Small metal fabricators need to cut whole standard sheets in their own shop instead of sending the work out. They need an open flatbed fibre laser cutting machine with a separate control cabinet. Sheets arrive by crane and are pushed into place by hand. The machine stands indoors among metal dust, inside the buyer's screened laser area, and works one shift a day without daily hand greasing. Slag and small parts must come out without dismantling the work support. Emergency stops must be in reach at the controls, at the rear and on the moving structure.

This is a low-priced machine of its kind. The maker is a machine builder with sheet-metal, welding and light milling shops. Its own mill is too small for a full-length bed, so large frames go out to a hired mill. There is no budget for casting patterns or press tools.

| Target or limit | Value |
|---|---|
| Yearly volume | 150 |
| Sheet | 3000 × 1500 mm, up to 20 mm steel (700 kg) |
| Loading height | at most 800 mm |
| Clearance of all moving parts over a 20 mm sheet, nozzle raised | at least 50 mm |
| Travel speed, both directions | at least 75 m/min |
| Acceleration, both directions | at least 0.7 g |
| Cut accuracy | ±0.1 mm per metre |
| Laser source, bought | 1 kW, 19-inch rack, water-cooled, QBH fibre plug |
| Fibre bend radius | 200 mm moving, 100 mm at rest |
| Nitrogen at the cutting point | 20 bar |
| Supply | 380 V three-phase, 10 kW |
| Buyer's fume fan | 3000 m³/h, 200 mm hose |
| Floor space, doors and drawers shut | 4.8 × 4.8 m |
| Total mass | at most 3.6 t |

# The design

**What has to move**

A 20 mm sheet weighs 3.0 × 1.5 × 0.02 × 7850 = 706 kg. Moving it under a fixed head would need about 6 m of length, and the floor allows 4.8 m. So the sheet lies still and a gantry travels over it.

A one-sided arm would leave three sides open for loading. But a 48 kg carriage at 1730 mm reach bends my beam section by 0.17 mm, against 0.02 mm when both ends are carried. I choose the two-sided gantry.

I estimate 200 kg for the gantry and 48 kg for carriage, slide and head. With the carriage at one end, the near side carries 100 + 0.89 × 48 = 143 kg. That is the load case for each Y drive.

**A bed that stays straight**

Each side of the bed is two 200 × 150 × 12 mm steel tubes joined by five posts. With 143 kg midway between posts 905 mm apart, the upper tube sags 0.004 mm even if taken as pin-ended. Walls of 20 mm would add about 540 kg and break the mass limit.

Four 100 × 150 × 10 mm cross members carry the table. An inner one takes about 2900 N of sheet, slats and slat carriers: 2900 × 1800 / 4 / 161,000 mm³ = 8 MPa.

A cast bed would need a pattern, so this one is sawn tube, welded and stress-relieved. Only then are the rail pads milled, on the hired mill. Their 32 mm bar comes down to 24 mm at the seats and leaves a 5 mm land. Rail and rack are pushed against its two shoulders, so straightness comes from one machining set-up. Six levelling screws and floor anchors hold the bed.

**Sheet in, slag out**

Forty-seven ball supports stand with their tops at 725 mm, 15 mm above the slats. Each bears 125 kg, so six must share the heaviest sheet. The 45 slats are 3 mm laser-cut steel, loose in slots, because the beam wears them out.

Below, hoppers and a 35° ridge roof send slag into two drawers that roll out 3.69 m to the rear. Under the roof runs the fume duct. Drawing over the whole table, 3000 m³/h gives only about 0.16 m/s. Three zones with dampers raise that to about 0.5 m/s where the head is cutting.

**Beam and carriage**

A steel box of the beam's outline with 5 mm walls weighs 62 kg and is stiff enough. It also needs about 30 kg of welded rail bars, then relief and milling. An extruded 6063 beam of about 77 kg has both rail seats and the rack seat in its section and needs only a light cut. At 150 machines a year that is 318 m of profile, enough to justify one die.

Two size 20 rails, one on top and one on the front, hold four blocks. The carriage is two milled 6061 plates, 19 and 20 mm thick. Welded steel seats join the beam to four size 25 blocks on the bed.

**Driving 3 metres quickly**

A 40 mm ball screw 3.2 m long whirls near 500 rpm. At 75 m/min it would need 1875 rpm even with a 40 mm lead. Rack and pinion has no such limit. The 30-tooth helical pinion moves 200 mm a turn; behind a 7:1 reducer, 3000 rpm gives 85 m/min.

One Y motor would pull the gantry askew: 1700 N at 1.1 m, shared by two rails with blocks 190 mm apart, puts about 4.9 kN sideways on each block. So each side has its own motor.

- **Y, each side:** 143 kg at 0.7 g needs 980 N, or 4.7 N m at the motor. Its own rotor takes 1.1 N m more. The motor gives 5.4 N m rated and 14 N m peak. The reducer sees at most 98 N m of its 140 N m.
- **X:** 48 kg needs 330 N; the 2.4 N m motor gives 500 N rated and 1500 N peak.
- **Z:** the 6 kg slide weighs 59 N; a 16 × 10 mm screw gives 720 N. That screw can run back, so the motor has a brake.

Each reducer sits on a slotted plate, and two draw screws pull the pinion into mesh.

**The cutting head**

A 100 mm collimator and a 125 mm focus lens sit in milled and turned 6061 housings. A hand dial shifts focus by ±6 mm, which is cheaper than a motor. Two fine screws centre the beam in the nozzle. The protective window pulls out in a drawer, and a pin stops it going in upside down. The insulated nozzle senses its gap to the sheet.

**Dust, cables and oil**

Folded bellows cover the X and Y guides. At the rear end of travel 192 mm is left for a pair that folds to 148 mm. The gantry seats are undercut by 70 mm for this; without it only 122 mm would remain. The cabinet's rear vents are open slots and still need filter mats.

Leads, hoses and fibre run through three closed chains. A timed oiler feeds twelve blocks, three racks and the ball nut. Covers and the cabinet's shell are 2 mm laser-cut and bent sheet, powder-coated, so no press tools are needed. Guides, drives, optics and switchgear are bought.

**Building and servicing it**

Rails and racks go on the milled bed first, then skirts, drawers and seats. The seats precede the beam because it covers some of their screws. Y drives, table, beam, carriage, Z unit and head follow, then covers, chains, bellows and cabinet. A lift-off hood opens each Y drive, and a hatch in the shroud reaches the X and Z motors. A straight driver reaches the Y draw screws with the nozzle at y = 1600 mm, where holes pass through the table.

**Check against the brief**

- **Volume:** suits these processes; cost is still to be worked out.
- **Sheet:** met for size. Working travel is 3010 × 1500 mm, so a sheet must lie square, with nothing spare across. But 1 kW cuts mild steel only to about 10 mm: a buyer who must cut 20 mm needs a stronger source, which is to be asked.
- **Sheet load:** the cross members hold it, at 8 of 235 MPa. But a stiff sheet can rest on three balls, at 235 kg each against 125, so these need springs or a higher rating. Pushing thick sheets by hand is missed: the balls stand only around the sheet's place, so a heavy sheet drags on the slats unless the crane sets it down close. At a friction of 0.2 that takes up to 1.4 kN, so balls must rise between the slats for loading, at a cost in mass and air. How many it takes, what lifts them and what keeps slag and beam off them are still to be worked out.
- **Loading height:** met, 725 mm.
- **Clearance:** met with the sheet on the slats, where the beam clears it by 60 mm and the raised nozzle by 91 mm. While the sheet still rides on the balls, the beam clears it by only 45 mm, so the gantry must be parked at the rear during loading. There the beam stands behind the sheet, but the front of the carriage still overhangs its last 70 mm, so the crane must bring that edge in from the front.
- **Speed:** X met, 85 m/min. Y is geared for the same, but to be tested: 850 W at 5.4 N m means 1500 rpm, so less torque is left near 3000 rpm.
- **Acceleration:** X met. Y is met at low speed and to be tested near full speed, for the same reason. If the motor's torque curve lacks 5.8 N m at 2625 rpm, a bigger motor is needed.
- **Accuracy:** to be tested. The aluminium beam grows about 0.2 mm more than the bed for every 10 °C, which loads the Y guides sideways by a force still to be worked out. If the beam stretches its steel X rack as much, that 0.11 mm per metre also breaks the limit, and X needs a temperature correction, which the model lacks.
- **Laser source:** met; it fits the cabinet and the head takes its plug.
- **Fibre bend:** not yet shown in motion. As drawn, the fibre lies 11 mm outside the middle of each chain, which makes 200 + 11 = 211 mm in X and Y and 192 + 11 = 203 mm in Z. X and Y chains of 180 mm radius would save 40 mm of height, but bend it to 191 mm. That counts on the fibre keeping to the outside of the bend in all three chains, so they need dividers, not yet drawn, and a check in motion. At rest it has 100 mm.
- **Nitrogen:** to be tested. At 20 bar a common 4.1 mm window would see about 24 MPa, roughly half the short-term strength of silica. Glass under pressure needs a factor of four, so the window is 6 mm thick (11 MPa). The hose's pressure loss from the 25 bar manifold is still to be calculated.
- **Supply:** not shown. The 18.4 A of the drives and the source is 12.1 kVA, which is 10 kW at a power factor of 0.83; the 24 V supply adds about 0.2 kW. The true power factor isn't known, so the draw is to be measured, and that of the drives capped if the total passes 10 kW. The chiller isn't in the model; its supply is to be asked of the buyer.
- **Fume hose:** met, 200 mm spigot.
- **Floor space:** met, 4.3 × 4.2 m with the chain at full travel. Emptying the drawers needs another 3.7 m behind.
- **Mass:** estimated at 3.2 t without the lifting balls, to be weighed with them.
- **Emergency stops:** met, with six: cabinet, right skirt, both rear corners and both gantry ends.

The Y end buffers are a weak spot. Each side absorbs 130 J, just enough for the 125 J of the moving mass with the carriage central. The motor rotor adds about 36 J and a carriage at one end about 19 J, so a full-speed run can bring about 180 J. With the motors off they are safe to about 1.2 m/s. At peak torque a motor still pushes with about 3 kN, another 100 J over the 33 mm of rail left beyond the front guide blocks. So each side needs buffers for 280 J within that stroke, and whether they fit the 35 mm of height under the seats is to be checked. The moving gantry is also unguarded, so safety depends on the buyer's screened area. A switch for that area's door must still be added. Its two contacts are to be wired in series with the stop buttons, so that opening the door stops gantry and laser, and until it is wired in the machine won't start. The manual must put the cabinet, and with it the reset button, outside the screen.

Neither the lifting balls, the stronger Y buffers nor the door switch are in the model that follows, and all three hold up its release.

design.py (build123d, millimetres) builds the pieces and their assembly, and ends with product, the parts list, where each made piece names the folder of its shop programs. Part 1 of 6:

FILE: design.py
"""Open flatbed fibre laser cutter for sheet of 3000 x 1500, with its control cabinet."""

import functools
import math
from collections import defaultdict, namedtuple
from contextlib import contextmanager

from build123d import *


# Travel from buffer to buffer, as places of the nozzle. The controller works within 3010 x 1500 x 120;
# each limit switch trips 2 beyond that, its lead ahead of the buffer.
NOZZLE_X, NOZZLE_Y, NOZZLE_Z = 125, 1600, 751
X_TRAVEL, Y_TRAVEL, Y_HOME = 1530, 3050, 300
X_RANGE = (-X_TRAVEL / 2 - NOZZLE_X, X_TRAVEL / 2 - NOZZLE_X)
Y_RANGE = (Y_HOME - NOZZLE_Y, Y_HOME + Y_TRAVEL - NOZZLE_Y)
Z_RANGE = (-60, 80)  # the working stroke ends 9 under the tips of the slats
X_SWITCH_LEAD, Y_SWITCH_LEAD, Z_SWITCH_LEAD = 13, 18, 8
FOCUS_SHIFT = 6

# Skin of the bed
SHEET = 2
BED_L, BED_W, DECK_Z, SKIRT_Z = 4000, 2400, 690, 110
NOTCH_Z, EAR_L, EAR_SLOPE = 645, 200, 90
DECK_L, DECK_R = 100, 30
FOOT_L, FOOT_W, FOOT_PLATE = 200, 280, 10
FOOT_YS = (-1810, 0, 1810)  # from the middle of the bed
FLOOR_PLATE_T, SOLE_Z, SOLE_T, JACK_X = 8, 10, 16, 240
JACK_SOCKET, DRILL_POINT, ANCHOR_PITCH = (16.5, 2), 118, 110

# Welded frame
FRAME_X, FRAME_L = 900, 3960
MEMBER_W, MEMBER_H, MEMBER_WALL, POST_H = 200, 150, 12, 166
FRAME_TOP = SKIRT_Z + 2 * MEMBER_H + POST_H
POST_YS = (-1810, -905, 0, 905, 1810)
CROSS_W, CROSS_WALL, CROSS_PITCH, TIE_W, TIE_H, TIE_WALL = 100, 10, 1020, 150, 80, 8
END_PLATE_T, GUARD_T, ARM_T, TOW_T = 4, 3, 4, 6
EARTH_LUG_T, EARTH_HOLE, RING_TERMINAL_T = 6, 15, 1.5
PAD_L, PAD_W, PAD_T, PAD_X, PAD_Y = 3500, 140, 24, 1025, 2145
PAD_Z = FRAME_TOP + PAD_T
PAD_BAR, PAD_LAND, LEDGE, LEDGE_X = 32, 5, (40, 25, 4), 888
TAB_HOLE, TAB_T, HANGER_HOLE, BRACKET_T = 58, 8, 40, 3
SKIRT_TABS = [(y, 530) for y in (-1750, -650, 650, 1750)] + [(y, 200) for y in (-1500, -100, 1500)]
FASCIA_TAB_ZS = (200, 500)
DUCT_L, DUCT_W, DUCT_H, DUCT_Y, OUTLET_D = 3760, 280, 228, 2080, 200
DAMPER_L, DAMPER_H, DAMPER_Z, DAMPER_CYLINDER = 800, 90, 165, (120, 19)
ROOF_W, ROOF_PITCH, ROOF_RIDGE, ROOF_SADDLES = 420, 35, 118, 880
DRAWER_L, DRAWER_W, DRAWER_H, DRAWER_X, HANDLE_PITCH = 3760, 480, 125, 425, 120
DRAWER_LIFT, DRAWER_LIP, DRAWER_PLAY, DRAWER_FRONT_T, AXLE_BAR, RUNNER_STOP = 8, 16, 4, 6, 20, (16, 20, 8)
ROLLER_D, ROLLER_W, ROLLER_THREAD = 32, 15, (12, 1.5)
CASTOR_D, CASTOR_H, CASTOR_HOLES, CASTOR_TRACK, CASTOR_Y = 75, 100, 45, 420, 65
ANGLE_LEG, ANGLE_T = 40, 5
SERVICE_Y, SERVICE_Z, SERVICE_L, SERVICE_H = 1550, 345, 340, 150
BED_STOP_Z, SKIRT_STOP_Y, REAR_STOP_X, BUTTON_HOLE = 480, 330, 1150, 22.3  # IEC 60947-5-1, 22 mm

# Table
TABLE_Y, TABLE_X, TABLE_TUBE_W, TABLE_TUBE_H, TABLE_WALL, LUG_T, LUG_HOLE_X = 1855, 850, 60, 100, 5, 15, 795
TABLE_Z = FRAME_TOP + LUG_T + TABLE_TUBE_H
BALL_PITCH_Y, BALLS_ALONG, BALL_PITCH_X, BALL_H, BALL_SCREWS, APRON_BALL_Y = 230, 15, 250, 34, 56, 140
TABLE_L = BALL_PITCH_Y * (BALLS_ALONG - 1)
APRON_L = TABLE_Y - (TABLE_L + TABLE_TUBE_W) / 2 - DECK_L - 2
REAR_DECK_L = BED_L - DECK_L - 2 - TABLE_Y - (TABLE_L + TABLE_TUBE_W) / 2
SLATS, SLAT_PITCH, SLAT_T, SLAT_H, SLAT_TOP = 45, 70, 3, 70, 710
SLAT_TEETH, TOOTH_PITCH, TOOTH_H = 51, 32, 20
CARRIER_PITCH, CARRIER_T, CARRIER_H = 480, 6, 100

# Gantry, from the middle of the beam's underside
BEAM_Y, BEAM_Z = 1870, 790
BEAM_L, BEAM_W, BEAM_H, BEAM_FLANGE, BEAM_FLANGE_T, BEAM_STEP = 2120, 170, 210, 112, 15, (10, 185)
RAIL_SEAT_W, RAIL_SEAT_H, TOP_RAIL_Y, FRONT_RAIL_Z, X_DRIVE_Y, X_STOP_Z = 24, 5, -55, 70, 45, 135
RAIL_SHOULDER = 3
Y_RAIL_X, Y_DRIVE_X, Y_STOP_X, Y_BLOCK_PITCH = 980, 1130, 1039, 190
SEAT_X, SEAT_W, SEAT_Y, SEAT_L, SEAT_WALL, SEAT_TOP_T, SEAT_FOOT_T = 890, 210, 50, 360, 6, 13, 14
SEAT_UNDERCUT, SEAT_STOCK = (70, 52), 2
SEAT_RIB_YS, BEAM_SCREW_XS, BEAM_SCREW_Y, BEAM_DOWEL_X = (-35, 80), (915, 1040), 102, 940
COVER_X, COVER_W, COVER_Y, COVER_Z, COVER_STEP, COVER_R = 1135, 215, (-150, 290), (-130, 275), (150, 150), 25
COVER_CHIN, COVER_NOTCH = (20, 50), (70, -95)
TAIL_NOTCH, TAIL_STOP_AT = (170, 5), (1215, 110)
COVER_ARM, COVER_ARM_Y, COVER_ARM_SCREW_XS = (20, 12), 101, (1072, 1091)
HOOD_BAR, HOOD_BAR_YS, HOOD_BAR_Z, HOOD_SCREWS = (20, 6), (-100, 105), -55, 150
TRAY_L, TRAY_W, TRAY_H, TRAY_Y = 2696, 128, 55, 216
TRAY_POST_X, TRAY_POST_Y, TRAY_POST_HOLE, TRAY_END_SCREW_X, CABLE_HOLE_X = 935, 195, 23, 1325, 1235
TRAY_SCREWS, CABLE_HOLE, OIL_LINES_AT = 2 * (TRAY_Y - TRAY_POST_Y), (140, 104, 12), (255, 65)
TOW_SCREWS, OILER_SCREWS = [(1040, -45), (1080, -45)], [(925, -45), (1005, -45)]
Y_OIL_NOZZLE, X_OIL_NOZZLE, OIL_HOLE_D, SADDLE_OILER_Y, SLIDE_OILER_Z = 125, 100, 24, -105, 186
Y_BELLOWS_X, Y_BELLOWS_Z, X_BELLOWS_Z = 1042, 580, 5

# Carriage and shroud, from the same origin moved along the beam to the nozzle's x
SHROUD_W, SHROUD_Y, SHROUD_TOP, SHROUD_BEVEL = 230, (-350, 295), 665, (22, 35)
SHROUD_CHIN, SHROUD_BOTTOM, SHROUD_NECK = (-275, 140), 18, (98, 405)
CARRIAGE_W = SHROUD_W - 2 * SHEET
CARRIAGE_Y, CARRIAGE_T, CARRIAGE_BOTTOM, SADDLE_T, X_BLOCK_PITCH = -140, 20, 25, 19, 140
FRONT_COVER_SCREWS, HATCH_AT, HATCH = [(-300, 180), (-300, 585)], (-110, 465), (290, 220)
TUNNEL_W, SHELF_RISE, CABLE_RETURN_Y, CABLE_RETURN = 120, 12, 108.5, (80, 46, 10)
LOOP_GUARD, LOOP_GUARD_Z = [(SHROUD_W / 2, 60), (314, 60), (372, 160), (372, 275)], 375

# Z unit, from the ball screw's axis at the lower end of its base
Z_UNIT_Y, Z_UNIT_Z = 1693, 810
Z_BASE_H, Z_BASE_BACK, Z_FLOOR, Z_SEAT, Z_CHANNEL, Z_SEAT_OUT = 338, 37, 24, 7, 84, 78
Z_RAIL_X, Z_RAIL_Z, Z_BLOCK_ZS = 60, 167, (100, 210)
Z_BASE_SCREW_X, Z_BASE_SCREW_ZS, SHROUD_SCREW_ZS = 100, (18, 110, 190), (50, 150, 290)
SLIDE_W, SLIDE_Y, SLIDE_Z = 160, (-33, -21), (45, 245)
BEARING_BLOCK_W, BEARING_BLOCK_FRONT, BLOCK_SCREW_X = 80, -18, 28
LOWER_BLOCK_Z, NUT_BLOCK_Z, UPPER_BLOCK_Z = (5, 25), (105, 145), (245, 275)
Z_BUFFER_AT, Z_BUFFER_L, Z_SWITCH_Y, Z_SWITCH_GAP = (32, -9), 20, 14, 1.2
CAP_T, CAP_SCREWS, NUT_SCREW_CIRCLE, NUT_OIL_PORT, NUT_OIL_X = 4, (36, 22), 38, (24, 3, 5), 46
MOTOR_PLATE_T, COUPLING_Z, COUPLING_L, ARM_SCREW_Z, BEARING_NIP = 12, 300, 36, 210, 0.2

# Cutting head, from the nozzle's tip
HEAD_W, HEAD_Y, HEAD_CORNER, HEAD_SCREWS, HEAD_OFFSET = 64, (-39, 32), 6, 48, 60
WINDOW_HOUSING_Z, FOCUS_HOUSING_Z, COLLIMATOR_Z, FIBRE_TUBE_Z, QBH_Z = 51, 100, 206, 256, 318
NOZZLE_THREAD, BODY_THREAD, QBH_THREAD = (11, 0.75), (36, 1), (24, 1)
BODY_THREAD_L, OPTIC_THREAD_L = 10, 7.5
MOUNT_T, MOUNT_NECK, MOUNT_Z, MOUNT_HOLES, MOUNT_SCREWS = 12, 48, 145.5, (75, 25), (32, 40)
LENS_D, LENS_T, APERTURE, BARREL_D, BARREL_Z, RING_T, OPTIC_THREAD = 30, 5, 26, 40, (118, 196), 5, (32, 0.75)
DIAL_Z, DIAL_D, DIAL_THROW, DIAL_PLATE_SCREWS = 155, 24, 8, (38, 56)
WINDOW_DRAWER_W, WINDOW_DRAWER_H, WINDOW_SCREW_X, DRAWER_RAMP = 36, 18, 23, 0.8
WINDOW_Z, WINDOW_T, WINDOW_THREAD_L, GAS_BORE, SEAL_CORD, SEAL_SEAT = 6.6, 6, 5.8, 20, 2, 1.5
CELL_POCKET, CELL_H, CELL_SHIFT, SPIGOT_H, CENTRING_THREAD = 44, 14, 1, 3, (5, 0.5)
HEAD_DOWELS, KEY_PIN_Z, CERAMIC_SEAT = 50, 3.5, (28.04, 2)

# Catalogue sizes
Guide = namedtuple("Guide", "rail_w rail_h screw sink block_w block_h gap block_l body_l across along tap_depth")
GUIDE_25 = Guide(23, 22, 6, (11, 9), 48, 40, 5.5, 84, 58, 35, 35, 8)  # HGR25, HGH25CA
GUIDE_20 = Guide(20, 17.5, 5, (9.5, 8.5), 44, 30, 4.6, 77.5, 50.5, 32, 36, 6)  # HGR20, HGH20CA
GUIDE_15 = Guide(15, 15, 4, (7.5, 5.3), 34, 28, 4.3, 61.4, 39.4, 26, 26, 5)  # HGR15, HGH15CA
RAIL_PITCH, Y_RAIL_L, X_RAIL_L, Z_RAIL_L = 60, 3460, 1840, 330
MODULE, HELIX, PINION_TEETH, PINION_FEED = 2, 19.53, 30, 200
PINION_R = PINION_FEED / math.tau
RACK_SIZE, RACK_PITCH_HEIGHT, RACK_HOLE, RACK_HOLE_PITCH, Y_RACK_L, X_RACK_L = 24, 22, 13, 125, 3250, 1625
Servo = namedtuple("Servo", "flange flange_t length pilot circle screw shaft shaft_l")
SERVO_Y = Servo(130, 12, 137, 110, 145, 8, 19, 40)
SERVO_X = Servo(80, 8, 115, 70, 90, 6, 19, 40)
SERVO_Z = Servo(60, 6, 135, 50, 70, 5, 14, 30)
RATIO, REDUCER_L, REDUCER_PILOT, REDUCER_CIRCLE, REDUCER_SHAFT, REDUCER_CLAMP_Z, PINION_Z = 7, 125, 80, 100, 22, 100, -64
DRIVE_PLATE, DRIVE_SLOTS, PINION_HOLE_D = (180, 96, 10), (156, 56), 78
MESH_BAR_Y, MESH_BAR, MESH_BAR_SCREWS, DRAW_SCREWS = -59, 14, 60, 100
SCREW_LEAD, SWITCH, SWITCH_SCREWS, Z_SWITCH_L = 10, (18, (-9, 21), 6), (11, 14), 45
DISTRIBUTOR, DISTRIBUTOR_SCREWS, DISTRIBUTOR_PITCH, BONDED_SEAL = (76, 14, 12), 62, 10, (12.7, 19, 1.5)
BUFFER_L, STOP_BLOCK, STOP_SCREWS, STOP_HOLES, STRIKER, STRIKER_SCREWS = 40, (56, 64, 28), 42, (14, 16), (60, 54, 27), 26
Bellows = namedtuple("Bellows", "w h pleat frame_t")
BELLOWS_Y, BELLOWS_X = Bellows(294, 105, 40, 4), Bellows(270, 253, 20, 2)
Y_FRAME_SCREWS, Y_EAR_SCREWS, X_EAR_SCREWS = [(-130, 20), (0, 88), (130, 20)], [(-120, 114), (40, 114)], [(141, 40), (141, 130)]
COVER_EAR_SCREWS = X_EAR_SCREWS + [(-141, 40), (-141, 230)]
Chain = namedtuple("Chain", "w h radius link")
CHAIN_LONG, CHAIN_Z = Chain(110, 50, 200, 62), Chain(65, 55, 192, 55)
TONGUE_L, TONGUE_T, TONGUE_HOLE, TONGUE_SCREWS = 30, 4, 16, 40
Y_CHAIN_AT, Y_CHAIN_RUNS = (1275, 3055, 385), (675, 910)  # centre of the bow; fixed and moving run
X_CHAIN_X, X_CHAIN_RUNS = -86, (335, 470)
Z_CHAIN_AT, Z_CHAIN_RUNS = (1803, 1505), (60, 175)
Y_TRAY_Y, Y_TRAY_L, Y_TRAY_W, Y_TRAY_SCREW_Z = 2940, 2080, 145, 115
BRIDGE_Y, BRIDGE_TOP, BRIDGE_RAMP, BRIDGE_H, TRUNK_W, TRUNK_H, TRUNK_EAR = 1400, 160, 130, 50, 180, 130, 22

# Cabinet, from the middle of its lower front edge
CABINET_X, CABINET_Y = 2465, -50
CABINET_W, CABINET_L, CABINET_H, CABINET_R = 930, 1000, 1600, 80
OPENING_W, TALL_OPENING, LOW_OPENING, DOOR_GAP, DOOR_T, PIVOT = 830, (400, 1494), (20, 332), 3, 26, 14
SCREEN_W, SCREEN_H, SCREEN_Z, KEYBOARD_Z, KEYBOARD_FRONT_H = 460, 364, 1275, 1027, 84
SLEEVE_W, SLEEVE_H, SLEEVE_L, SLEEVE_Z, KEYBOARD_TRAVEL = 432, 62, 304, 1034, 200
KEYBOARD_TRAY_Z, KEYBOARD_TRAY_H, KEYBOARD_Y, KEYBOARD_SCREWS = 1044, 36, 90, 300
BALL_SLIDE, BALL_SLIDE_Z, BALL_SLIDE_SCREW_YS = (10, 300, 27), 1024, (60, 270)
DOOR_SWING, STAY_R, STAY_T, STAY_LUG, STAY_LUG_AT, STAY_HEIGHT, DOOR_BUFFER_L = 95, (138, 166), 6, (40, 76), (-110, 28), 62, 7.5
REAR_HATCH, REAR_HATCH_Z = (760, 186), 247
SHELF_ZS, SHELF_Y, SHELF_T, CABLE_EXIT_X, CABLE_EXIT_Z = (20, 380), (30, 998), 3, -350, 75
PANEL_W, PANEL_H, PANEL_Y, PANEL_Z, PANEL_T = 800, 1000, 640, 940, 3
SOURCE_Y, SOURCE_FEET, HINGE_LUG_T = 440, (480, 600), 6
KEEPER_Y, KEEPER_T, KEEPER_HOLE, LOCK_X = 33, 5, 50, -372
LOOM_CLAMP_Y, LOOM_CLAMP_SCREWS, SOURCE_WATER = 660, 116, [(-40, 90), (40, 90)]
STOP_BUTTON_AT, RESET_BUTTON_AT, MAIN_SWITCH_AT, FAN_AT, FAN_SCREWS = (130, 1250), (130, 1160), (130, 1050), (420, 560), 130
BOARD, BOARD_AT, BOARD_HOLES, STANDOFF_H = (160, 100, 1.6), (90, -260), ((-75, 0, 75), (-45, 45)), 10
BOARD_TERMINALS = {"supply": (-74, 22), "card": (-7.6, 31), "brake": (50, 43), "valves": (35, -44), "oiler": (55.3, -44),
                   **{f"input {n + 1}": (5.08 * n - 55.3, -44) for n in range(6)}}
Device = namedtuple("Device", "w h depth poles")
BREAKER, FILTER, CONTACTOR, SAFETY_RELAY = Device(54, 80, 70, 3), Device(60, 200, 90, 4), Device(45, 80, 90, 4), Device(68, 100, 115, 8)
SUPPLY, SERVO_DRIVE, SMALL_DRIVE = Device(63, 125, 115, 5), Device(70, 160, 180, 6), Device(40, 160, 170, 4)
HEIGHT_CONTROL, COMPUTER, TERMINALS = Device(190, 120, 60, 12), Device(300, 250, 100, 10), Device(180, 50, 45, 18)

RIGHT, LEFT, BACK, FRONT, UP, DOWN = (1, 0, 0), (-1, 0, 0), (0, 1, 0), (0, -1, 0), (0, 0, 1), (0, 0, -1)
ORIGIN, CUT = (0, 0, 0), Mode.SUBTRACT
COARSE = {3: 0.5, 4: 0.7, 5: 0.8, 6: 1, 8: 1.25, 10: 1.5, 16: 2}
CLEAR = {3: 3.4, 4: 4.5, 5: 5.5, 6: 6.6, 8: 9, 10: 11}
CLINCH = {4: 5.4, 5: 6.4}  # holes for self-clinching nuts, type S
CAP_HEAD = {3: (5.5, 2.5), 4: (7, 3), 5: (8.5, 4), 6: (10, 5), 8: (13, 6), 10: (16, 8)}


# ---------------------------------------------------------------- Features

tables = []


def piece(make):
    """Builds a piece once, and hands it the table of its holes and threads."""

    @functools.cache
    @functools.wraps(make)
    def built(*sizes):
        tables.append(([], [], []))
        part = make(*sizes)
        part.holes, part.threads, part.lead_ins = tables.pop()
        return part

    return built


def row(count, pitch, middle=0):
    return [middle + (i - (count - 1) / 2) * pitch for i in range(count)]


def grid(xs, ys, zs):
    xs, ys, zs = (v if isinstance(v, (list, tuple)) else [v] for v in (xs, ys, zs))
    return [(x, y, z) for x in xs for y in ys for z in zs]


def on_circle(diameter, z):
    """Four places on a bolt circle, in the corners of a square flange."""
    return grid(row(2, diameter / math.sqrt(2)), row(2, diameter / math.sqrt(2)), z)


def aim(point, way, x_way=None):
    return Location(Plane(point, x_dir=x_way, z_dir=way))


def profile(plane, *corners):
    """A closed sketch; a corner (u, v, r) is rounded."""
    with BuildSketch(plane) as sketch:
        Polygon(*[corner[:2] for corner in corners], align=None)
        for u, v, r in (corner for corner in corners if len(corner) == 3):
            fillet(sketch.vertices().sort_by_distance((u, v, 0))[0], r)
    return sketch.sketch


def both_sides(*corners):
    """The corners, and after them their mirror images about u = 0."""
    return [*corners, *((-u, *rest) for u, *rest in reversed(corners))]


def folded(plane, t, *line):
    """The section of a bent sheet that lies left of the line. The inner radius is t, or the r of a corner (u, v, r)."""
    points = [Vector(p[:2]) for p in line]
    ways = [(b - a).normalized() for a, b in zip(points, points[1:])]
    near, far = [], []
    for corner, point, a, b in zip(line, points, ways[:1] + ways, ways + ways[-1:]):
        other = point + Vector(-a.Y - b.Y, a.X + b.X) * (t / (1 + a.dot(b)))
        r, turn = corner[2] if len(corner) == 3 else t, a.cross(b).Z
        near.append((point.X, point.Y, r + t * (turn > 0))[: 3 if turn else 2])
        far.append((other.X, other.Y, r + t * (turn < 0))[: 3 if turn else 2])
    return profile(plane, *near, *reversed(far))


def turned(*corners, mode=Mode.ADD):
    revolve(profile(Plane.XZ, *corners), Axis.Z, mode=mode)


def block(x, y, z, mode=Mode.ADD):
    """A box; each size is a centred length, or (from, to)."""
    spans = [v if isinstance(v, (list, tuple)) else (-v / 2, v / 2) for v in (x, y, z)]
    with Locations(tuple((a + b) / 2 for a, b in spans)):
        Box(*(abs(b - a) for a, b in spans), mode=mode)


def blocks(points, x, y, z, mode=Mode.ADD):
    with Locations(*points):
        block(x, y, z, mode)


def rods(points, way, d, length, mode=Mode.ADD):
    with Locations(*(aim(point, way) for point in points)):
        Cylinder(d / 2, length, align=(Align.CENTER, Align.CENTER, Align.MIN), mode=mode)


def windows(plane, points, w, h, r, depth):
    """Openings with round corners, cut to both sides of the plane."""
    with BuildSketch(plane) as sketch:
        with Locations(*(point[:2] for point in points)):
            if 2 * r < min(w, h):
                RectangleRounded(w, h, r)
            else:
                SlotOverall(max(w, h), min(w, h), rotation=90 * (h > w))
    extrude(sketch.sketch, depth, both=True, mode=CUT)


def holes(points, way, d, depth, sink=None, fit=False, blind=False):
    """Drilled holes; sink is a counterbore (diameter, depth), and a fit is reamed or bored to H7."""
    rods(points, way, d, depth, CUT)
    if sink:
        rods(points, way, *sink, CUT)
    tables[-1][0].extend(dict(at=p, way=way, d=d, depth=depth, sink=sink, fit=fit, blind=blind, pitch=None) for p in points)


def tapped(points, way, d, depth, blind=False, pitch=None):
    """Tapped holes; under a blind one the core hole runs on for three pitches."""
    pitch = pitch or COARSE[d]
    rods(points, way, d, depth, CUT)
    if blind:
        rods(points, way, d - pitch, depth + 3 * pitch, CUT)
    tables[-1][0].extend(dict(at=p, way=way, d=d, depth=depth, sink=None, fit=False, blind=blind, pitch=pitch) for p in points)
    for point in points:
        thread(point, way, d, depth, pitch, male=False)


def thread(point, way, d, length, pitch=None, male=True):
    end = Vector(point) + Vector(way) * length
    tables[-1][1].append({"male": male, "d": d, "pitch": pitch or COARSE[d], "from": list(point), "to": list(end)})


def lead_in(point, way, d, size=0.5):
    """The chamfer at the mouth of a bore."""
    with Locations(aim(point, way)):
        Cone(d / 2 + size, d / 2, size, align=(Align.CENTER, Align.CENTER, Align.MIN), mode=CUT)
    tables[-1][2].append((point, way, d, size))


def box_tube(length, w, h, wall):
    """A hollow section to EN 10219, along x."""
    with BuildPart() as tube:
        with BuildSketch(Plane.YZ):
            RectangleRounded(w, h, 2 * wall)
            RectangleRounded(w - 2 * wall, h - 2 * wall, wall, mode=CUT)
        extrude(amount=length / 2, both=True)
    return tube.part


def angle_section():
    return profile(Plane.YZ, (0, 0), (ANGLE_LEG, 0), (ANGLE_LEG, ANGLE_T), (ANGLE_T, ANGLE_T), (ANGLE_T, ANGLE_LEG), (0, ANGLE_LEG))


def channel(plane, t, w, h):
    """The section of a sheet bent to a U, w by h outside, its back on v = 0; the legs hang down if h is negative."""
    side = math.copysign(w / 2, h)
    return folded(plane, t, (-side, h), (-side, 0), (side, 0), (side, h))


# ---------------------------------------------------------------- Bed frame

CROSS_YS = row(4, CROSS_PITCH, TABLE_Y)
BAY_YS = row(3, CROSS_PITCH, TABLE_Y)
CHEEK_H = SKIRT_Z - SOLE_Z - SOLE_T
TIE_TOP = SKIRT_Z + TIE_H
SOCKET_SLOPE = 1 / math.tan(math.radians(DRILL_POINT / 2))
JACK_TIP_Z = FLOOR_PLATE_T - JACK_SOCKET[1] - (JACK_SOCKET[0] - 15) / 2 * SOCKET_SLOPE
DRAWER_Z, RUNNER_GAUGE = TIE_TOP + ANGLE_T + DRAWER_LIFT, DRAWER_W + 2 * (ROLLER_W + DRAWER_PLAY)
AXLE_Y, RUNNER_STOP_Y = BED_L - DRAWER_L - SHEET - AXLE_BAR / 2, DUCT_Y + DUCT_L / 2 - 30
DRAWER_TRAVEL = RUNNER_STOP_Y - AXLE_Y - math.sqrt(RUNNER_STOP[2] * (ROLLER_D - RUNNER_STOP[2]))
BAY_L = CROSS_PITCH - CROSS_W - 4
Y_STOP_Y = (Y_TRAVEL + STRIKER[0] + STOP_BLOCK[0]) / 2 + BUFFER_L
X_STOP_X = (X_TRAVEL + STRIKER[0] + STOP_BLOCK[0]) / 2 + BUFFER_L
Y_SWITCH_Y = (Y_TRAVEL + STRIKER[0]) / 2 - Y_SWITCH_LEAD
X_SWITCH_X = (X_TRAVEL + STRIKER[0]) / 2 - X_SWITCH_LEAD
PAD_SHOULDERS = (Y_RAIL_X + GUIDE_25.rail_w / 2 - PAD_X, Y_DRIVE_X - PINION_R - RACK_PITCH_HEIGHT - PAD_X)


def rail_holes(length):
    return row((length - 30) // RAIL_PITCH + 1, RAIL_PITCH)


def rack_holes(length):
    return row(length // RACK_HOLE_PITCH, RACK_HOLE_PITCH)


def switch_holes(reach):
    return [x for middle in (-reach, reach) for x in row(2, SWITCH_SCREWS[0], middle)]


@piece
def make_side_member():
    return box_tube(FRAME_L, MEMBER_W, MEMBER_H, MEMBER_WALL)


@piece
def make_post():
    return box_tube(POST_H, MEMBER_W, MEMBER_H, MEMBER_WALL)


@piece
def make_tie_member():
    return box_tube(2 * FRAME_X, TIE_W, TIE_H, TIE_WALL)


@piece
def make_cross_member():
    with BuildPart() as member:
        add(box_tube(2 * FRAME_X, CROSS_W, MEMBER_H, CROSS_WALL))
        tapped(grid(row(2, 2 * LUG_HOLE_X), 0, MEMBER_H / 2), DOWN, 10, CROSS_WALL)
    return member.part


def rail_pad(end):
    """Along x, its outer edge toward +y. Rail and rack are pushed against the two shoulders of the land between them.
    All are milled on the welded frame, with 8 of stock over the seats, which takes a portal mill."""

    def own(xs):
        return [x for x in xs if x * end > 0]

    with BuildPart() as pad:
        block((0, end * PAD_L / 2), PAD_W, (-PAD_T, 0))
        block((0, end * PAD_L / 2), PAD_SHOULDERS, (0, PAD_LAND))
        tapped(grid(own(rail_holes(Y_RAIL_L)), Y_RAIL_X - PAD_X, 0), DOWN, 6, 15, blind=True)
        tapped(grid(own(rack_holes(Y_RACK_L)), Y_DRIVE_X - PINION_R - RACK_HOLE - PAD_X, 0), DOWN, 6, 15, blind=True)
        tapped(grid(end * Y_STOP_Y, row(2, STOP_SCREWS, Y_STOP_X - PAD_X), PAD_LAND), DOWN, 8, 14, blind=True)
        tapped(grid(own(switch_holes(Y_SWITCH_Y)), Y_STOP_X - PAD_X + SWITCH_SCREWS[1], PAD_LAND), DOWN, 3, 8, blind=True)
    return pad.part


@piece
def make_rail_pad():
    return rail_pad(1)


@piece
def make_mirrored_rail_pad():
    return rail_pad(-1)


@piece
def make_end_plate():
    """Closes the side members, and rises to carry the bellows. Origin: under the middle of the bellows."""
    inner, low, half = FRAME_X - Y_BELLOWS_X, SKIRT_Z + 5 - Y_BELLOWS_Z, BELLOWS_Y.w / 2
    with BuildPart() as plate:
        outline = profile(Plane.XZ, (inner, low), (inner + MEMBER_W, low), (inner + MEMBER_W, -30), (half, 0), (half, BELLOWS_Y.h - 4), (inner, BELLOWS_Y.h - 4))
        extrude(outline, END_PLATE_T / 2, both=True)
        holes([(x, -END_PLATE_T / 2, z) for x, z in Y_FRAME_SCREWS], BACK, 5, END_PLATE_T)
        holes(grid(inner + MEMBER_W / 2, -END_PLATE_T / 2, (low + 70, -80)), BACK, 8, END_PLATE_T)  # vents
    return plate.part


@piece
def make_foot_cheek():
    with BuildPart() as cheek:
        extrude(profile(Plane.XZ, (0, 0), (FOOT_W - 4, 0), (FOOT_W - 4, 4), (MEMBER_W + 8, CHEEK_H), (0, CHEEK_H)), FOOT_PLATE / 2, both=True)
        holes([(MEMBER_W + 28, -FOOT_PLATE / 2, 23)], BACK, 26, FOOT_PLATE)  # lashing eye
    return cheek.part


@piece
def make_foot_web():
    with BuildPart() as web:
        block(FOOT_PLATE, FOOT_L - 2 * FOOT_PLATE, (0, CHEEK_H))
    return web.part


@piece
def make_foot_sole():
    with BuildPart() as sole:
        block((0, FOOT_W), FOOT_L, (0, SOLE_T))
        tapped([(JACK_X, 0, SOLE_T)], DOWN, 16, SOLE_T)
        holes(grid(JACK_X, row(2, ANCHOR_PITCH), SOLE_T), DOWN, 18, SOLE_T)
    return sole.part


@piece
def make_floor_plate():
    """The levelling screw stands in its socket. Two floor anchors M12 x 100, set on site, pass through plate and sole"""
    d, depth = JACK_SOCKET
    with BuildPart() as plate:
        block((0, FOOT_W), FOOT_L, (0, FLOOR_PLATE_T))
        holes([(JACK_X, 0, FLOOR_PLATE_T)], DOWN, d, depth, blind=True)
        with Locations(aim((JACK_X, 0, FLOOR_PLATE_T - depth), DOWN)):
            Cone(d / 2, 0, d / 2 * SOCKET_SLOPE, align=(Align.CENTER, Align.CENTER, Align.MIN), mode=CUT)
        rods(grid(JACK_X, row(2, ANCHOR_PITCH), 0), UP, 14, FLOOR_PLATE_T, CUT)
    return plate.part


@piece
def make_skirt_tab():
    with BuildPart() as tab:
        block((0, TAB_HOLE + 20), 50, (-TAB_T, 0))
        tapped([(TAB_HOLE, 0, 0)], DOWN, 6, TAB_T)
    return tab.part


@piece
def make_hopper_plate():
    with BuildPart() as plate:
        extrude(folded(Plane.XZ, GUARD_T, (-280, -170), (0, 0), (0, 40)), BAY_L / 2, both=True)
    return plate.part


@piece
def make_spark_shield():
    """A roof that keeps the beam of light off a cross member."""
    with BuildPart() as shield:
        extrude(folded(Plane.YZ, GUARD_T, (-30, 0), (0, 30), (30, 0)), CARRIER_PITCH / 2 - CARRIER_T, both=True)
    return shield.part


def damper_nuts(side):
    return grid(side * (DUCT_W / 2 - SHEET), row(2, DAMPER_L + 20), DAMPER_Z)


def duct_section():
    return channel(Plane.XZ.shift_origin((0, 0, DUCT_H)), SHEET, DUCT_W, -DUCT_H)


@piece
def make_fume_duct():
    """One length for each zone of the table."""
    with BuildPart() as duct:
        extrude(duct_section(), CROSS_PITCH / 2, both=True)
        windows(Plane.YZ, [(0, DAMPER_Z)], DAMPER_L - 20, DAMPER_H - 10, 5, DUCT_W)
        for side in (-1, 1):
            holes(damper_nuts(side), (side, 0, 0), CLINCH[4], SHEET)
    return duct.part


@piece
def make_duct_tail():
    with BuildPart() as duct:
        extrude(duct_section(), -(DUCT_Y + DUCT_L / 2 - CROSS_YS[-1]))
    return duct.part


@piece
def make_duct_floor():
    with BuildPart() as floor:
        block(DUCT_W + 20, DUCT_L + 20, (-SHEET, 0))
    return floor.part


@piece
def make_duct_cap():
    with BuildPart() as cap:
        block(DUCT_W, (0, SHEET), DUCT_H)
    return cap.part


@piece
def make_duct_outlet():
    with BuildPart() as cap:
        add(make_duct_cap())
        holes([ORIGIN], BACK, OUTLET_D - 2 * SHEET, SHEET)
    return cap.part


@piece
def make_duct_collar():
    with BuildPart() as collar:
        rods([ORIGIN], BACK, OUTLET_D, 90)  # spigot for a fume hose DN 200
        rods([ORIGIN], BACK, OUTLET_D - 2 * SHEET, 90, CUT)
    return collar.part


def under_roof(x):
    return x, ROOF_RIDGE - abs(x) * math.tan(math.radians(ROOF_PITCH))


@piece
def make_duct_roof():
    """Sheds slag into both pans, and covers the dampers and their pipes. It lifts off. Origin: on top of the duct."""
    with BuildPart() as roof:
        extrude(folded(Plane.XZ, GUARD_T, *(under_roof(x) for x in row(3, ROOF_W / 2))), BAY_L / 2, both=True)
    return roof.part


@piece
def make_roof_saddle():
    jaw = DUCT_W / 2 + 1
    with BuildPart() as saddle:
        extrude(profile(Plane.XZ, *both_sides((jaw, 0), (jaw, -15), (jaw + 5, -20), (jaw + 25, -20), under_roof(jaw + 25), under_roof(15))), GUARD_T / 2, both=True)
    return saddle.part


@piece
def make_drawer_runner():
    with BuildPart() as runner:
        extrude(angle_section(), DUCT_L / 2, both=True)
    return runner.part


@piece
def make_runner_stop():
    """Ends the drawer's way; its roller can be lifted over."""
    width, length, height = RUNNER_STOP
    with BuildPart() as stop:
        block(width, (0, length), (0, height))
    return stop.part


@piece
def make_scrap_pan():
    half, rim = DRAWER_W / 2, DRAWER_H - SHEET
    with BuildPart() as pan:
        extrude(folded(Plane.XZ, SHEET, *both_sides((-half - DRAWER_LIP, rim), (-half, rim), (-half, 0))), DRAWER_L / 2)
    return pan.part


@piece
def make_axle_bar():
    with BuildPart() as bar:
        block(DRAWER_W, AXLE_BAR, AXLE_BAR)
        for side in (-1, 1):
            tapped([(side * DRAWER_W / 2, 0, 0)], (-side, 0, 0), ROLLER_THREAD[0], 28, blind=True, pitch=ROLLER_THREAD[1])  # track roller KR 32
    return bar.part


@piece
def make_scrap_pan_end():
    with BuildPart() as end:
        extrude(profile(Plane.XZ, *both_sides((DRAWER_W / 2, 0, 2 * SHEET), (DRAWER_W / 2, DRAWER_H))), SHEET)
    return end.part


@piece
def make_scrap_pan_front():
    """Its foot stands on two castors."""
    foot = CASTOR_H - DRAWER_Z
    with BuildPart() as front:
        extrude(folded(Plane.YZ, DRAWER_FRONT_T, (0, DRAWER_H + 25), (0, foot, 9), (CASTOR_Y + 35, foot)), RUNNER_GAUGE / 2 + 12, both=True)
        holes(grid(row(2, HANDLE_PITCH), 0, DRAWER_H / 2), BACK, CLEAR[6], DRAWER_FRONT_T)
        for x in row(2, CASTOR_TRACK):
            tapped(grid(row(2, CASTOR_HOLES, x), row(2, CASTOR_HOLES, CASTOR_Y), foot), UP, 6, DRAWER_FRONT_T)
    return front.part


# ---------------------------------------------------------------- Table

# The driver's way through the table to the draw screws of the Y drives
DRIVER_HOLE_D, DRIVER_HOLE_YS, DRIVER_HOLE_Z = 16, row(2, DRAW_SCREWS, BEAM_Y - TABLE_Y), PAD_Z - PINION_Z - DRIVE_PLATE[2] / 2


def ball_screws(centres):
    return [x for centre in centres for x in row(2, BALL_SCREWS, centre)]


@piece
def make_table_side():
    with BuildPart() as tube:
        add(box_tube(TABLE_L + TABLE_TUBE_W + 20, TABLE_TUBE_W, TABLE_TUBE_H, TABLE_WALL))
        tapped(grid(ball_screws(row(BALLS_ALONG, BALL_PITCH_Y)), 0, TABLE_TUBE_H / 2), DOWN, 5, TABLE_WALL)
        holes(grid(DRIVER_HOLE_YS, -TABLE_TUBE_W / 2, DRIVER_HOLE_Z - TABLE_Z + TABLE_TUBE_H / 2), BACK, DRIVER_HOLE_D, TABLE_TUBE_W)
    return tube.part


@piece
def make_table_end():
    with BuildPart() as tube:
        add(box_tube(2 * TABLE_X - TABLE_TUBE_W, TABLE_TUBE_W, TABLE_TUBE_H, TABLE_WALL))
        tapped(grid(ball_screws(row(6, BALL_PITCH_X)), 0, TABLE_TUBE_H / 2), DOWN, 5, TABLE_WALL)
    return tube.part


@piece
def make_table_lug():
    with BuildPart() as lug:
        block((-25, TABLE_X + TABLE_TUBE_W / 2 - LUG_HOLE_X), 60, (0, LUG_T))
        holes([(0, 0, LUG_T)], DOWN, CLEAR[10], LUG_T)
    return lug.part


@piece
def make_table_apron():
    with BuildPart() as apron:
        extrude(channel(Plane.YZ, TABLE_WALL, APRON_L, -45), TABLE_X - TABLE_TUBE_W / 2, both=True)
        tapped(grid(ball_screws(row(5, BALL_PITCH_X)), APRON_BALL_Y - DECK_L - 2 - APRON_L / 2, 0), DOWN, 5, TABLE_WALL)
    return apron.part


@piece
def make_rear_deck():
    with BuildPart() as deck:
        extrude(channel(Plane.YZ, GUARD_T, REAR_DECK_L, -60), TABLE_X - TABLE_TUBE_W / 2, both=True)
    return deck.part


@piece
def make_slat_carrier():
    with BuildPart() as carrier:
        block(CARRIER_T, TABLE_L - TABLE_TUBE_W, (0, CARRIER_H))
        blocks(grid(0, row(SLATS, SLAT_PITCH), 0), CARRIER_T, SLAT_T + 0.4, (SLAT_TOP - SLAT_H - FRAME_TOP, CARRIER_H), CUT)
        holes(grid(-CARRIER_T / 2, DRIVER_HOLE_YS, DRIVER_HOLE_Z - FRAME_TOP), RIGHT, DRIVER_HOLE_D, CARRIER_T)
    return carrier.part


@piece
def make_slat():
    half, root = SLAT_TEETH * TOOTH_PITCH / 2, SLAT_H - TOOTH_H
    teeth = [p for x in row(SLAT_TEETH, -TOOTH_PITCH) for p in ((x + 1, SLAT_H), (x - 1, SLAT_H), (x - TOOTH_PITCH / 2, root))]
    with BuildPart() as slat:
        extrude(profile(Plane.XZ, (-half, 0), (half, 0), (half, root), *teeth), SLAT_T / 2, both=True)
    return slat.part


# ---------------------------------------------------------------- Skin of the bed

Y_TRAY_Z = Y_CHAIN_AT[2] - CHAIN_LONG.radius - CHAIN_LONG.h / 2 - SHEET
Y_TRAY_SCREW_YS = row(6, 390)
SERVICE_SCREWS = [(y, z) for y in row(2, SERVICE_L - 20) for z in row(2, SERVICE_H - 20)]
GAS_INLETS = [(y, 25) for y in row(3, 45, -70)]
WATER_INLETS = [(y, -35) for y in row(2, 45, -70)]
VALVE_SCREWS = [(y, -5) for y in row(2, 110, -70)]
HOSE_EXIT, DAMPER_VALVE_Z = (90, 0), -4
SKIRT_BUTTON, FASCIA_BUTTONS = (0, SKIRT_STOP_Y - BED_L / 2, BED_STOP_Z), grid(row(2, 2 * REAR_STOP_X), 0, BED_STOP_Z)
SKIRT_NUTS = [(-SHEET, SERVICE_Y - BED_L / 2 + y, SERVICE_Z + z) for y, z in SERVICE_SCREWS]
SKIRT_NUTS += [(-SHEET, Y_TRAY_Y - BED_L / 2 + y, Y_TRAY_Z + Y_TRAY_SCREW_Z) for y in Y_TRAY_SCREW_YS]
Y_TRAY_NUTS = grid(row(2, TONGUE_SCREWS, Y_CHAIN_AT[0] - BED_W / 2), Y_CHAIN_AT[1] - Y_CHAIN_RUNS[0] - TONGUE_HOLE - Y_TRAY_Y, 0)


@piece
def make_left_skirt():
    """Origin: on the floor under the middle of its outer face, which looks toward +x."""
    half = BED_L / 2
    with BuildPart() as skirt:
        outline = both_sides((half - 22, SKIRT_Z + 2 * SHEET), (half - 22, SKIRT_Z + 8), (half - 19, SKIRT_Z + 8), (half - 19, SKIRT_Z), (half, SKIRT_Z),
                             (half, DECK_Z, DECK_R), (half - EAR_L, DECK_Z), (half - EAR_L - EAR_SLOPE, NOTCH_Z))
        extrude(profile(Plane.YZ, *outline), -SHEET)
        extrude(folded(Plane.XZ, SHEET, (-35, SKIRT_Z), (0, SKIRT_Z), (0, SKIRT_Z + 20)), half - 22, both=True)
    return skirt.part


@piece
def make_right_skirt():
    with BuildPart() as skirt:
        add(make_left_skirt())
        windows(Plane.YZ, [(SERVICE_Y - BED_L / 2, SERVICE_Z)], SERVICE_L - 40, SERVICE_H - 40, 8, SHEET)
        holes(SKIRT_NUTS, RIGHT, CLINCH[4], SHEET)
        holes([SKIRT_BUTTON], LEFT, BUTTON_HOLE, SHEET)
    return skirt.part


def fascia_section(deck):
    return folded(Plane.YZ, SHEET, (deck, DECK_Z), (0, DECK_Z, DECK_R - SHEET), (0, SKIRT_Z), (18, SKIRT_Z))


@piece
def make_front_fascia():
    with BuildPart() as fascia:
        extrude(fascia_section(EAR_L), BED_W / 2 - SHEET, both=True)
        windows(Plane.XY.offset(DECK_Z), [(0, DECK_L + EAR_L / 2)], 2 * TABLE_X - TABLE_TUBE_W + 6, EAR_L, 2, SHEET)
    return fascia.part


@piece
def make_rear_fascia():
    """Lets the scrap drawers and the fume outlet through, and takes two stop buttons"""
    with BuildPart() as fascia:
        extrude(fascia_section(DECK_L), BED_W / 2 - SHEET, both=True)
        windows(Plane.XZ, grid(row(2, 2 * DRAWER_X), DRAWER_Z + DRAWER_H / 2, 0), RUNNER_GAUGE + 6, DRAWER_H + 28, 4, SHEET)
        holes(FASCIA_BUTTONS, BACK, BUTTON_HOLE, SHEET)
        holes([(0, 0, TIE_TOP + SHEET + DUCT_H / 2)], BACK, OUTLET_D + 8, SHEET)
    return fascia.part


@piece
def make_skirt_hanger():
    with BuildPart() as hanger:
        extrude(folded(Plane.XZ, BRACKET_T, (-HANGER_HOLE - 18, 0), (0, 0), (0, 40)), 20, both=True)
        holes([(-HANGER_HOLE, 0, 0)], UP, 7, BRACKET_T)
    return hanger.part


@piece
def make_service_panel():
    with BuildPart() as panel:
        with BuildSketch(Plane.YZ):
            RectangleRounded(SERVICE_L, SERVICE_H, 6)
        extrude(amount=PANEL_T)
        holes([(0, y, z) for y, z in SERVICE_SCREWS + VALVE_SCREWS], RIGHT, CLEAR[4], PANEL_T)
        holes([(0, y, z) for y, z in GAS_INLETS], RIGHT, 26, PANEL_T)  # fitting and seal pass, and seat on the manifold
        holes([(0, y, z) for y, z in WATER_INLETS], RIGHT, 13, PANEL_T)
        holes([(0, *HOSE_EXIT)], RIGHT, 56, PANEL_T)
    return panel.part


@piece
def make_y_chain_tray():
    with BuildPart() as tray:
        extrude(folded(Plane.XZ, SHEET, (0, Y_TRAY_SCREW_Z + 15), (0, 0), (Y_TRAY_W, 0), (Y_TRAY_W, TRAY_H)), Y_TRAY_L / 2, both=True)
        holes(grid(0, Y_TRAY_SCREW_YS, Y_TRAY_SCREW_Z), RIGHT, 5, SHEET)
        holes(Y_TRAY_NUTS, UP, CLINCH[4], SHEET)
    return tray.part


def arch(bellows, inset, band):
    """The corners of a band that runs up one side of a bellows, over its top and down the other side."""
    half, top = bellows.w / 2 - inset, bellows.h - inset
    return both_sides((half - band, top - band), (half - band, 0), (half, 0), (half, top))


@piece
def make_bed_bellows_frame():
    t = BELLOWS_Y.frame_t
    with BuildPart() as frame:
        extrude(profile(Plane.XZ, *arch(BELLOWS_Y, 0, BELLOWS_Y.pleat)), t / 2, both=True)
        tapped([(x, -t / 2, z) for x, z in Y_FRAME_SCREWS], BACK, 4, t)
    return frame.part


@piece
def make_bellows_ledge():
    """A leg of the Y bellows slides in it."""
    wide, high, t = LEDGE
    with BuildPart() as ledge:
        extrude(profile(Plane.YZ, (0, 0), (wide, 0), (wide, t), (t, t), (t, high), (0, high)), FRAME_L / 2 - 10, both=True)
    return ledge.part


@piece
def make_seat_bellows_frame():
    t = BELLOWS_Y.frame_t
    with BuildPart() as frame:
        extrude(profile(Plane.XZ, *arch(BELLOWS_Y, 0, BELLOWS_Y.pleat)), t / 2, both=True)
        blocks([(x, 0, z) for x, z in Y_EAR_SCREWS], 20, t, (-12, 8))
        block(BELLOWS_Y.w, t, (0, 4), CUT)  # clears the ledges
        holes([(x, -t / 2, z) for x, z in Y_EAR_SCREWS], BACK, CLEAR[4], t)
    return frame.part


def beam_bellows_frame(ears):
    t = BELLOWS_X.frame_t
    with BuildPart() as frame:
        extrude(profile(Plane.YZ, *arch(BELLOWS_X, 0, BELLOWS_X.pleat)), t / 2, both=True)
        blocks([(0, y - math.copysign(6, y), z) for y, z in ears], t, 24, 16)
        holes([(-t / 2, y, z) for y, z in ears], RIGHT, CLEAR[4], t)
    return frame.part


@piece
def make_cover_bellows_frame():
    return beam_bellows_frame(COVER_EAR_SCREWS)


@piece
def make_shroud_bellows_frame():
    return beam_bellows_frame(X_EAR_SCREWS + [(y, z - X_BELLOWS_Z) for y, z in SHROUD_SCREWS[:2]])


# ---------------------------------------------------------------- Gantry

SEAT_ENDS = row(2, SEAT_L, SEAT_Y)
FOOT_ENDS = (SEAT_ENDS[0], SEAT_ENDS[1] - SEAT_UNDERCUT[0])  # the folded rear bellows tucks under the seat
FOOT_Y = sum(FOOT_ENDS) / 2
SEAT_FOOT_Z = PAD_Z + GUIDE_25.block_h - BEAM_Z
SEAT_WALL_H = -SEAT_FOOT_Z - SEAT_FOOT_T - SEAT_TOP_T
Y_BLOCK_YS = row(2, Y_BLOCK_PITCH, FOOT_Y)
Y_BLOCK_SCREWS = (row(2, GUIDE_25.across, Y_RAIL_X - SEAT_X), [y for middle in Y_BLOCK_YS for y in row(2, GUIDE_25.along, middle)])
TOP_SEAT_Z, FRONT_SEAT_Y = BEAM_H + RAIL_SEAT_H, -BEAM_W / 2 - RAIL_SEAT_H
TRAY_Z = COVER_STEP[1]
X_CHAIN_Z = TRAY_Z + SHEET + CHAIN_LONG.h / 2 + CHAIN_LONG.radius
TRAY_POST_SCREW_YS = row(2, 36, TRAY_POST_Y)
X_TRAY_NUTS = grid(X_CHAIN_X + X_CHAIN_RUNS[0] + TONGUE_HOLE, row(2, TONGUE_SCREWS), 0)
TAIL_NUT_X = TRAY_END_SCREW_X - COVER_X - COVER_W / 2
BEAM_SHOULDERS = (TOP_RAIL_Y + GUIDE_20.rail_w / 2, X_DRIVE_Y - PINION_R - RACK_PITCH_HEIGHT)
FRONT_SHOULDER_Z = FRONT_RAIL_Z - GUIDE_20.rail_w / 2
SEAT_EARS = [(Y_BELLOWS_X + x - SEAT_X, Y_BELLOWS_Z + z - BEAM_Z + SEAT_TOP_T) for x, z in Y_EAR_SCREWS]


def beam_section(stock=0):
    """A central tube, eight ribs and eight cavities. Both rails and the rack have a shoulder; stock lies on the faces that are milled."""
    half, (step_y, step_z) = BEAM_W / 2, BEAM_STEP
    top_a, top_b, rack_back, land = TOP_RAIL_Y - RAIL_SEAT_W / 2, BEAM_SHOULDERS[0] - stock, BEAM_SHOULDERS[1] + stock, TOP_SEAT_Z + RAIL_SHOULDER
    front_a, front_b, lip_y, lip_z = FRONT_SHOULDER_Z + stock, FRONT_RAIL_Z + RAIL_SEAT_W / 2, FRONT_SEAT_Y - RAIL_SHOULDER, FRONT_SHOULDER_Z - 8
    with BuildSketch() as cavities:
        Polygon((10 - half, 12), (half - 8, 12), (half - 8, step_z - 8), (0, step_z - 8), (0, BEAM_H - 22), (10 - half, BEAM_H - 22), align=None)
        with Locations((0, 100)):
            Circle(25, mode=CUT)
            with PolarLocations(80, 8):
                Rectangle(160, 6, mode=CUT)
        fillet(cavities.vertices(), 3)
        with Locations((0, 100)):
            Circle(19)
    with BuildSketch(Plane.YZ) as section:
        Polygon((-BEAM_FLANGE, -stock), (BEAM_FLANGE, -stock), (BEAM_FLANGE, BEAM_FLANGE_T), (half, BEAM_FLANGE_T), (half, step_z), (step_y, step_z),
                (step_y, BEAM_H + stock), (rack_back, BEAM_H + stock), (rack_back, land), (top_b, land),
                (top_b, TOP_SEAT_Z + stock), (top_a, TOP_SEAT_Z + stock), (top_a, BEAM_H), (-half, BEAM_H),
                (-half, front_b), (FRONT_SEAT_Y - stock, front_b), (FRONT_SEAT_Y - stock, front_a), (lip_y, front_a), (lip_y, lip_z), (-half, lip_z),
                (-half, BEAM_FLANGE_T), (-BEAM_FLANGE, BEAM_FLANGE_T), align=None)
        add(cavities.sketch, mode=CUT)
    return section.sketch

@piece
def make_beam():
    with BuildPart() as beam:
        extrude(beam_section(), BEAM_L / 2, both=True)
        tapped(grid(rail_holes(X_RAIL_L), TOP_RAIL_Y, TOP_SEAT_Z), DOWN, 5, 13, blind=True)
        tapped(grid(rail_holes(X_RAIL_L), FRONT_SEAT_Y, FRONT_RAIL_Z), BACK, 5, 15)
        tapped(grid(rack_holes(X_RACK_L), X_DRIVE_Y - PINION_R - RACK_HOLE, BEAM_H), DOWN, 6, 15, blind=True)
        tapped(grid(row(2, 2 * X_STOP_X), -BEAM_W / 2, row(2, STOP_SCREWS, X_STOP_Z)), BACK, 8, 10)
        tapped(grid(switch_holes(X_SWITCH_X), -BEAM_W / 2, X_STOP_Z + SWITCH_SCREWS[1]), BACK, 3, 10)
        holes(grid([side * x for side in (-1, 1) for x in BEAM_SCREW_XS], row(2, 2 * BEAM_SCREW_Y), 0), UP, CLEAR[10], BEAM_FLANGE_T)
        holes(grid(row(2, 2 * BEAM_DOWEL_X), BEAM_SCREW_Y, 0), UP, 8, BEAM_FLANGE_T, fit=True)
    return beam.part


def handed(side, points):
    """Points of the right seat, for the seat on that side."""
    return [(side * x, *rest) for x, *rest in points]


def seat_foot(side):
    """Origin of the seat's plates: on its inner face, under the middle of the beam."""
    t, drive_x, (front, rear) = SEAT_FOOT_T, Y_DRIVE_X - SEAT_X, FOOT_ENDS
    with BuildPart() as foot:
        extrude(profile(Plane.XY, *handed(side, [(0, front, 15), (drive_x + 60, front), (drive_x + 60, rear), (0, rear)])), t / 2, both=True)
        rods([(side * drive_x, 0, t / 2)], DOWN, PINION_HOLE_D, t, CUT)
        rods([(side * (Y_RAIL_X - SEAT_X), FOOT_Y, t / 2)], DOWN, OIL_HOLE_D, t, CUT)
        holes(handed(side, grid(*Y_BLOCK_SCREWS, t / 2)), DOWN, CLEAR[6], t)
        tapped(handed(side, grid(row(2, DRIVE_SLOTS[1], drive_x), row(2, DRIVE_SLOTS[0]), -t / 2)), UP, 8, t)
        tapped(handed(side, grid(drive_x + MESH_BAR_Y, row(2, MESH_BAR_SCREWS), -t / 2)), UP, 5, t)
        tapped(handed(side, grid(row(2, STRIKER_SCREWS, Y_STOP_X - SEAT_X), SEAT_Y, -t / 2)), UP, 8, t)
        tapped([(side * (drive_x - PINION_R), Y_OIL_NOZZLE, -t / 2)], UP, 6, t)
    return foot.part


@piece
def make_seat_foot():
    return seat_foot(1)


@piece
def make_left_seat_foot():
    return seat_foot(-1)


def seat_wall(side):
    half, (deep, high) = SEAT_L / 2, SEAT_UNDERCUT
    with BuildPart() as wall:
        extrude(folded(Plane.XY, SEAT_WALL, (SEAT_W, half), (0, half, 9), (0, -half, 9), (SEAT_W, -half)), -SEAT_WALL_H)
        blocks([(0, side * half, -SEAT_WALL_H)], (0, SEAT_W), 2 * deep, (0, high), CUT)
        windows(Plane.YZ, grid(row(2, DRAW_SCREWS, -side * SEAT_Y), -SEAT_WALL_H, 0), 14, 28, 7, SEAT_WALL)  # the driver's way to the draw screws
        tapped([(x, -side * half, z) for x, z in SEAT_EARS], (0, side, 0), 4, SEAT_WALL)
    return wall.part


@piece
def make_left_seat_wall():
    return seat_wall(-1)


@piece
def make_right_seat_wall():
    """Its rear face also takes the tow arm and the oiler."""
    with BuildPart() as wall:
        add(seat_wall(1))
        tapped([(x - SEAT_X, SEAT_L / 2, z + SEAT_TOP_T) for x, z in TOW_SCREWS + OILER_SCREWS], FRONT, 6, SEAT_WALL)
    return wall.part


@piece
def make_seat_rib():
    with BuildPart() as rib:
        extrude(profile(Plane.XZ, (SEAT_WALL, -10), (SEAT_WALL + 10, 0), (160, 0), (125, -SEAT_WALL_H), (SEAT_WALL + 10, -SEAT_WALL_H), (SEAT_WALL, 10 - SEAT_WALL_H)),
                SEAT_WALL / 2, both=True)
    return rib.part


@piece
def make_seat_end():
    """Closes the undercut, and takes the frame of the rear bellows."""
    with BuildPart() as end:
        block((SEAT_WALL, SEAT_W), SEAT_WALL, (-SEAT_WALL_H, 0))
        tapped([(x, -SEAT_WALL / 2, z) for x, z in SEAT_EARS], BACK, 4, SEAT_WALL)
    return end.part


def seat_top(side):
    t, beam_end, (front, rear) = SEAT_TOP_T, BEAM_L / 2 - SEAT_X, SEAT_ENDS
    outline = [(0, front, 15), (SEAT_W, front), (SEAT_W, -90), (beam_end, -90, 8), (beam_end, 90, 8), (SEAT_W, 90), (SEAT_W, rear), (0, rear, 15)]
    with BuildPart() as top:
        extrude(profile(Plane.XY, *handed(side, outline)), t / 2, both=True)
        rods(handed(side, grid(*Y_BLOCK_SCREWS, t / 2)), DOWN, 16, t, CUT)  # the driver's way to the block screws
        tapped(handed(side, grid([x - SEAT_X for x in BEAM_SCREW_XS], row(2, 2 * BEAM_SCREW_Y), t / 2)), DOWN, 10, t)
        holes([(side * (BEAM_DOWEL_X - SEAT_X), BEAM_SCREW_Y, t / 2)], DOWN, 7.98, t, fit=True)  # dowel 8 m6, pressed
        tapped(handed(side, grid([x - SEAT_X for x in COVER_ARM_SCREW_XS], row(2, 2 * COVER_ARM_Y), t / 2)), DOWN, 6, t)
        tapped(handed(side, grid(TRAY_POST_X - TRAY_POST_HOLE - SEAT_X, TRAY_POST_SCREW_YS, t / 2)), DOWN, 5, t)
    return top.part


@piece
def make_seat_top():
    return seat_top(1)


@piece
def make_left_seat_top():
    return seat_top(-1)


@piece
def make_drive_plate():
    """Carries the reducer on z = 0, and slides toward the rack, which lies along x on the -y side."""
    length, width, t = DRIVE_PLATE
    with BuildPart() as plate:
        with BuildSketch():
            RectangleRounded(length, width, 5)
        extrude(amount=-t)
        holes([(0, 0, -t)], UP, REDUCER_PILOT, t, fit=True)
        lead_in(ORIGIN, DOWN, REDUCER_PILOT)
        holes(on_circle(REDUCER_CIRCLE, -t), UP, CLEAR[6], t, sink=(11, 6.5))
        windows(Plane.XY, grid(row(2, DRIVE_SLOTS[0]), row(2, DRIVE_SLOTS[1]), 0), CLEAR[8], CLEAR[8] + 6, CLEAR[8] / 2, t)
        tapped(grid(row(2, DRAW_SCREWS), -width / 2, -t / 2), BACK, 5, 16, blind=True)
    return plate.part


@piece
def make_mesh_bar():
    """Its two screws draw the drive plate in until the pinion runs without backlash."""
    with BuildPart() as bar:
        block(DRAW_SCREWS + 20, MESH_BAR, (0, MESH_BAR))
        holes(grid(row(2, MESH_BAR_SCREWS), 0, MESH_BAR), DOWN, CLEAR[5], MESH_BAR)
        holes(grid(row(2, DRAW_SCREWS), -MESH_BAR / 2, DRIVE_PLATE[2] / 2), BACK, CLEAR[5], MESH_BAR)
    return bar.part


@piece
def make_pinion_washer():
    with BuildPart() as washer:
        rods([ORIGIN], DOWN, 30, CAP_T)
        holes([ORIGIN], DOWN, CLEAR[8], CAP_T)
    return washer.part


@piece
def make_stop_block():
    """Its two buffers take 130 J in 30 mm; at full speed the gantry brings 125 J to each side, but up to 280 J under power, so stronger ones are still needed."""
    (length, width, height), (y, z) = STOP_BLOCK, STOP_HOLES
    with BuildPart() as stop:
        block(length, width, (0, height))
        holes(grid(0, row(2, STOP_SCREWS), height), DOWN, CLEAR[8], height, sink=(15, 8))
        tapped(grid(-length / 2, (-y, y), z), RIGHT, 6, 14, blind=True)
    return stop.part


@piece
def make_striker():
    """Passes 2 over the limit switch, and keeps it covered to the end of the buffers' stroke."""
    length, width, height = STRIKER
    with BuildPart() as striker:
        block(length, width, (0, height))
        holes(grid(0, row(2, STRIKER_SCREWS), height), DOWN, CLEAR[8], height, sink=(15, 9))
    return striker.part


def cover_corners():
    """The side view of an end cover: up the rear, over the step and the crown, down the front."""
    (front, rear), (low, top), (step_y, step_z), (chin_y, chin_z) = COVER_Y, COVER_Z, COVER_STEP, COVER_CHIN
    return [(rear, low), (rear, step_z), (step_y, step_z), (step_y, top), (front, top), (front, low + chin_z), (front + chin_y, low)]
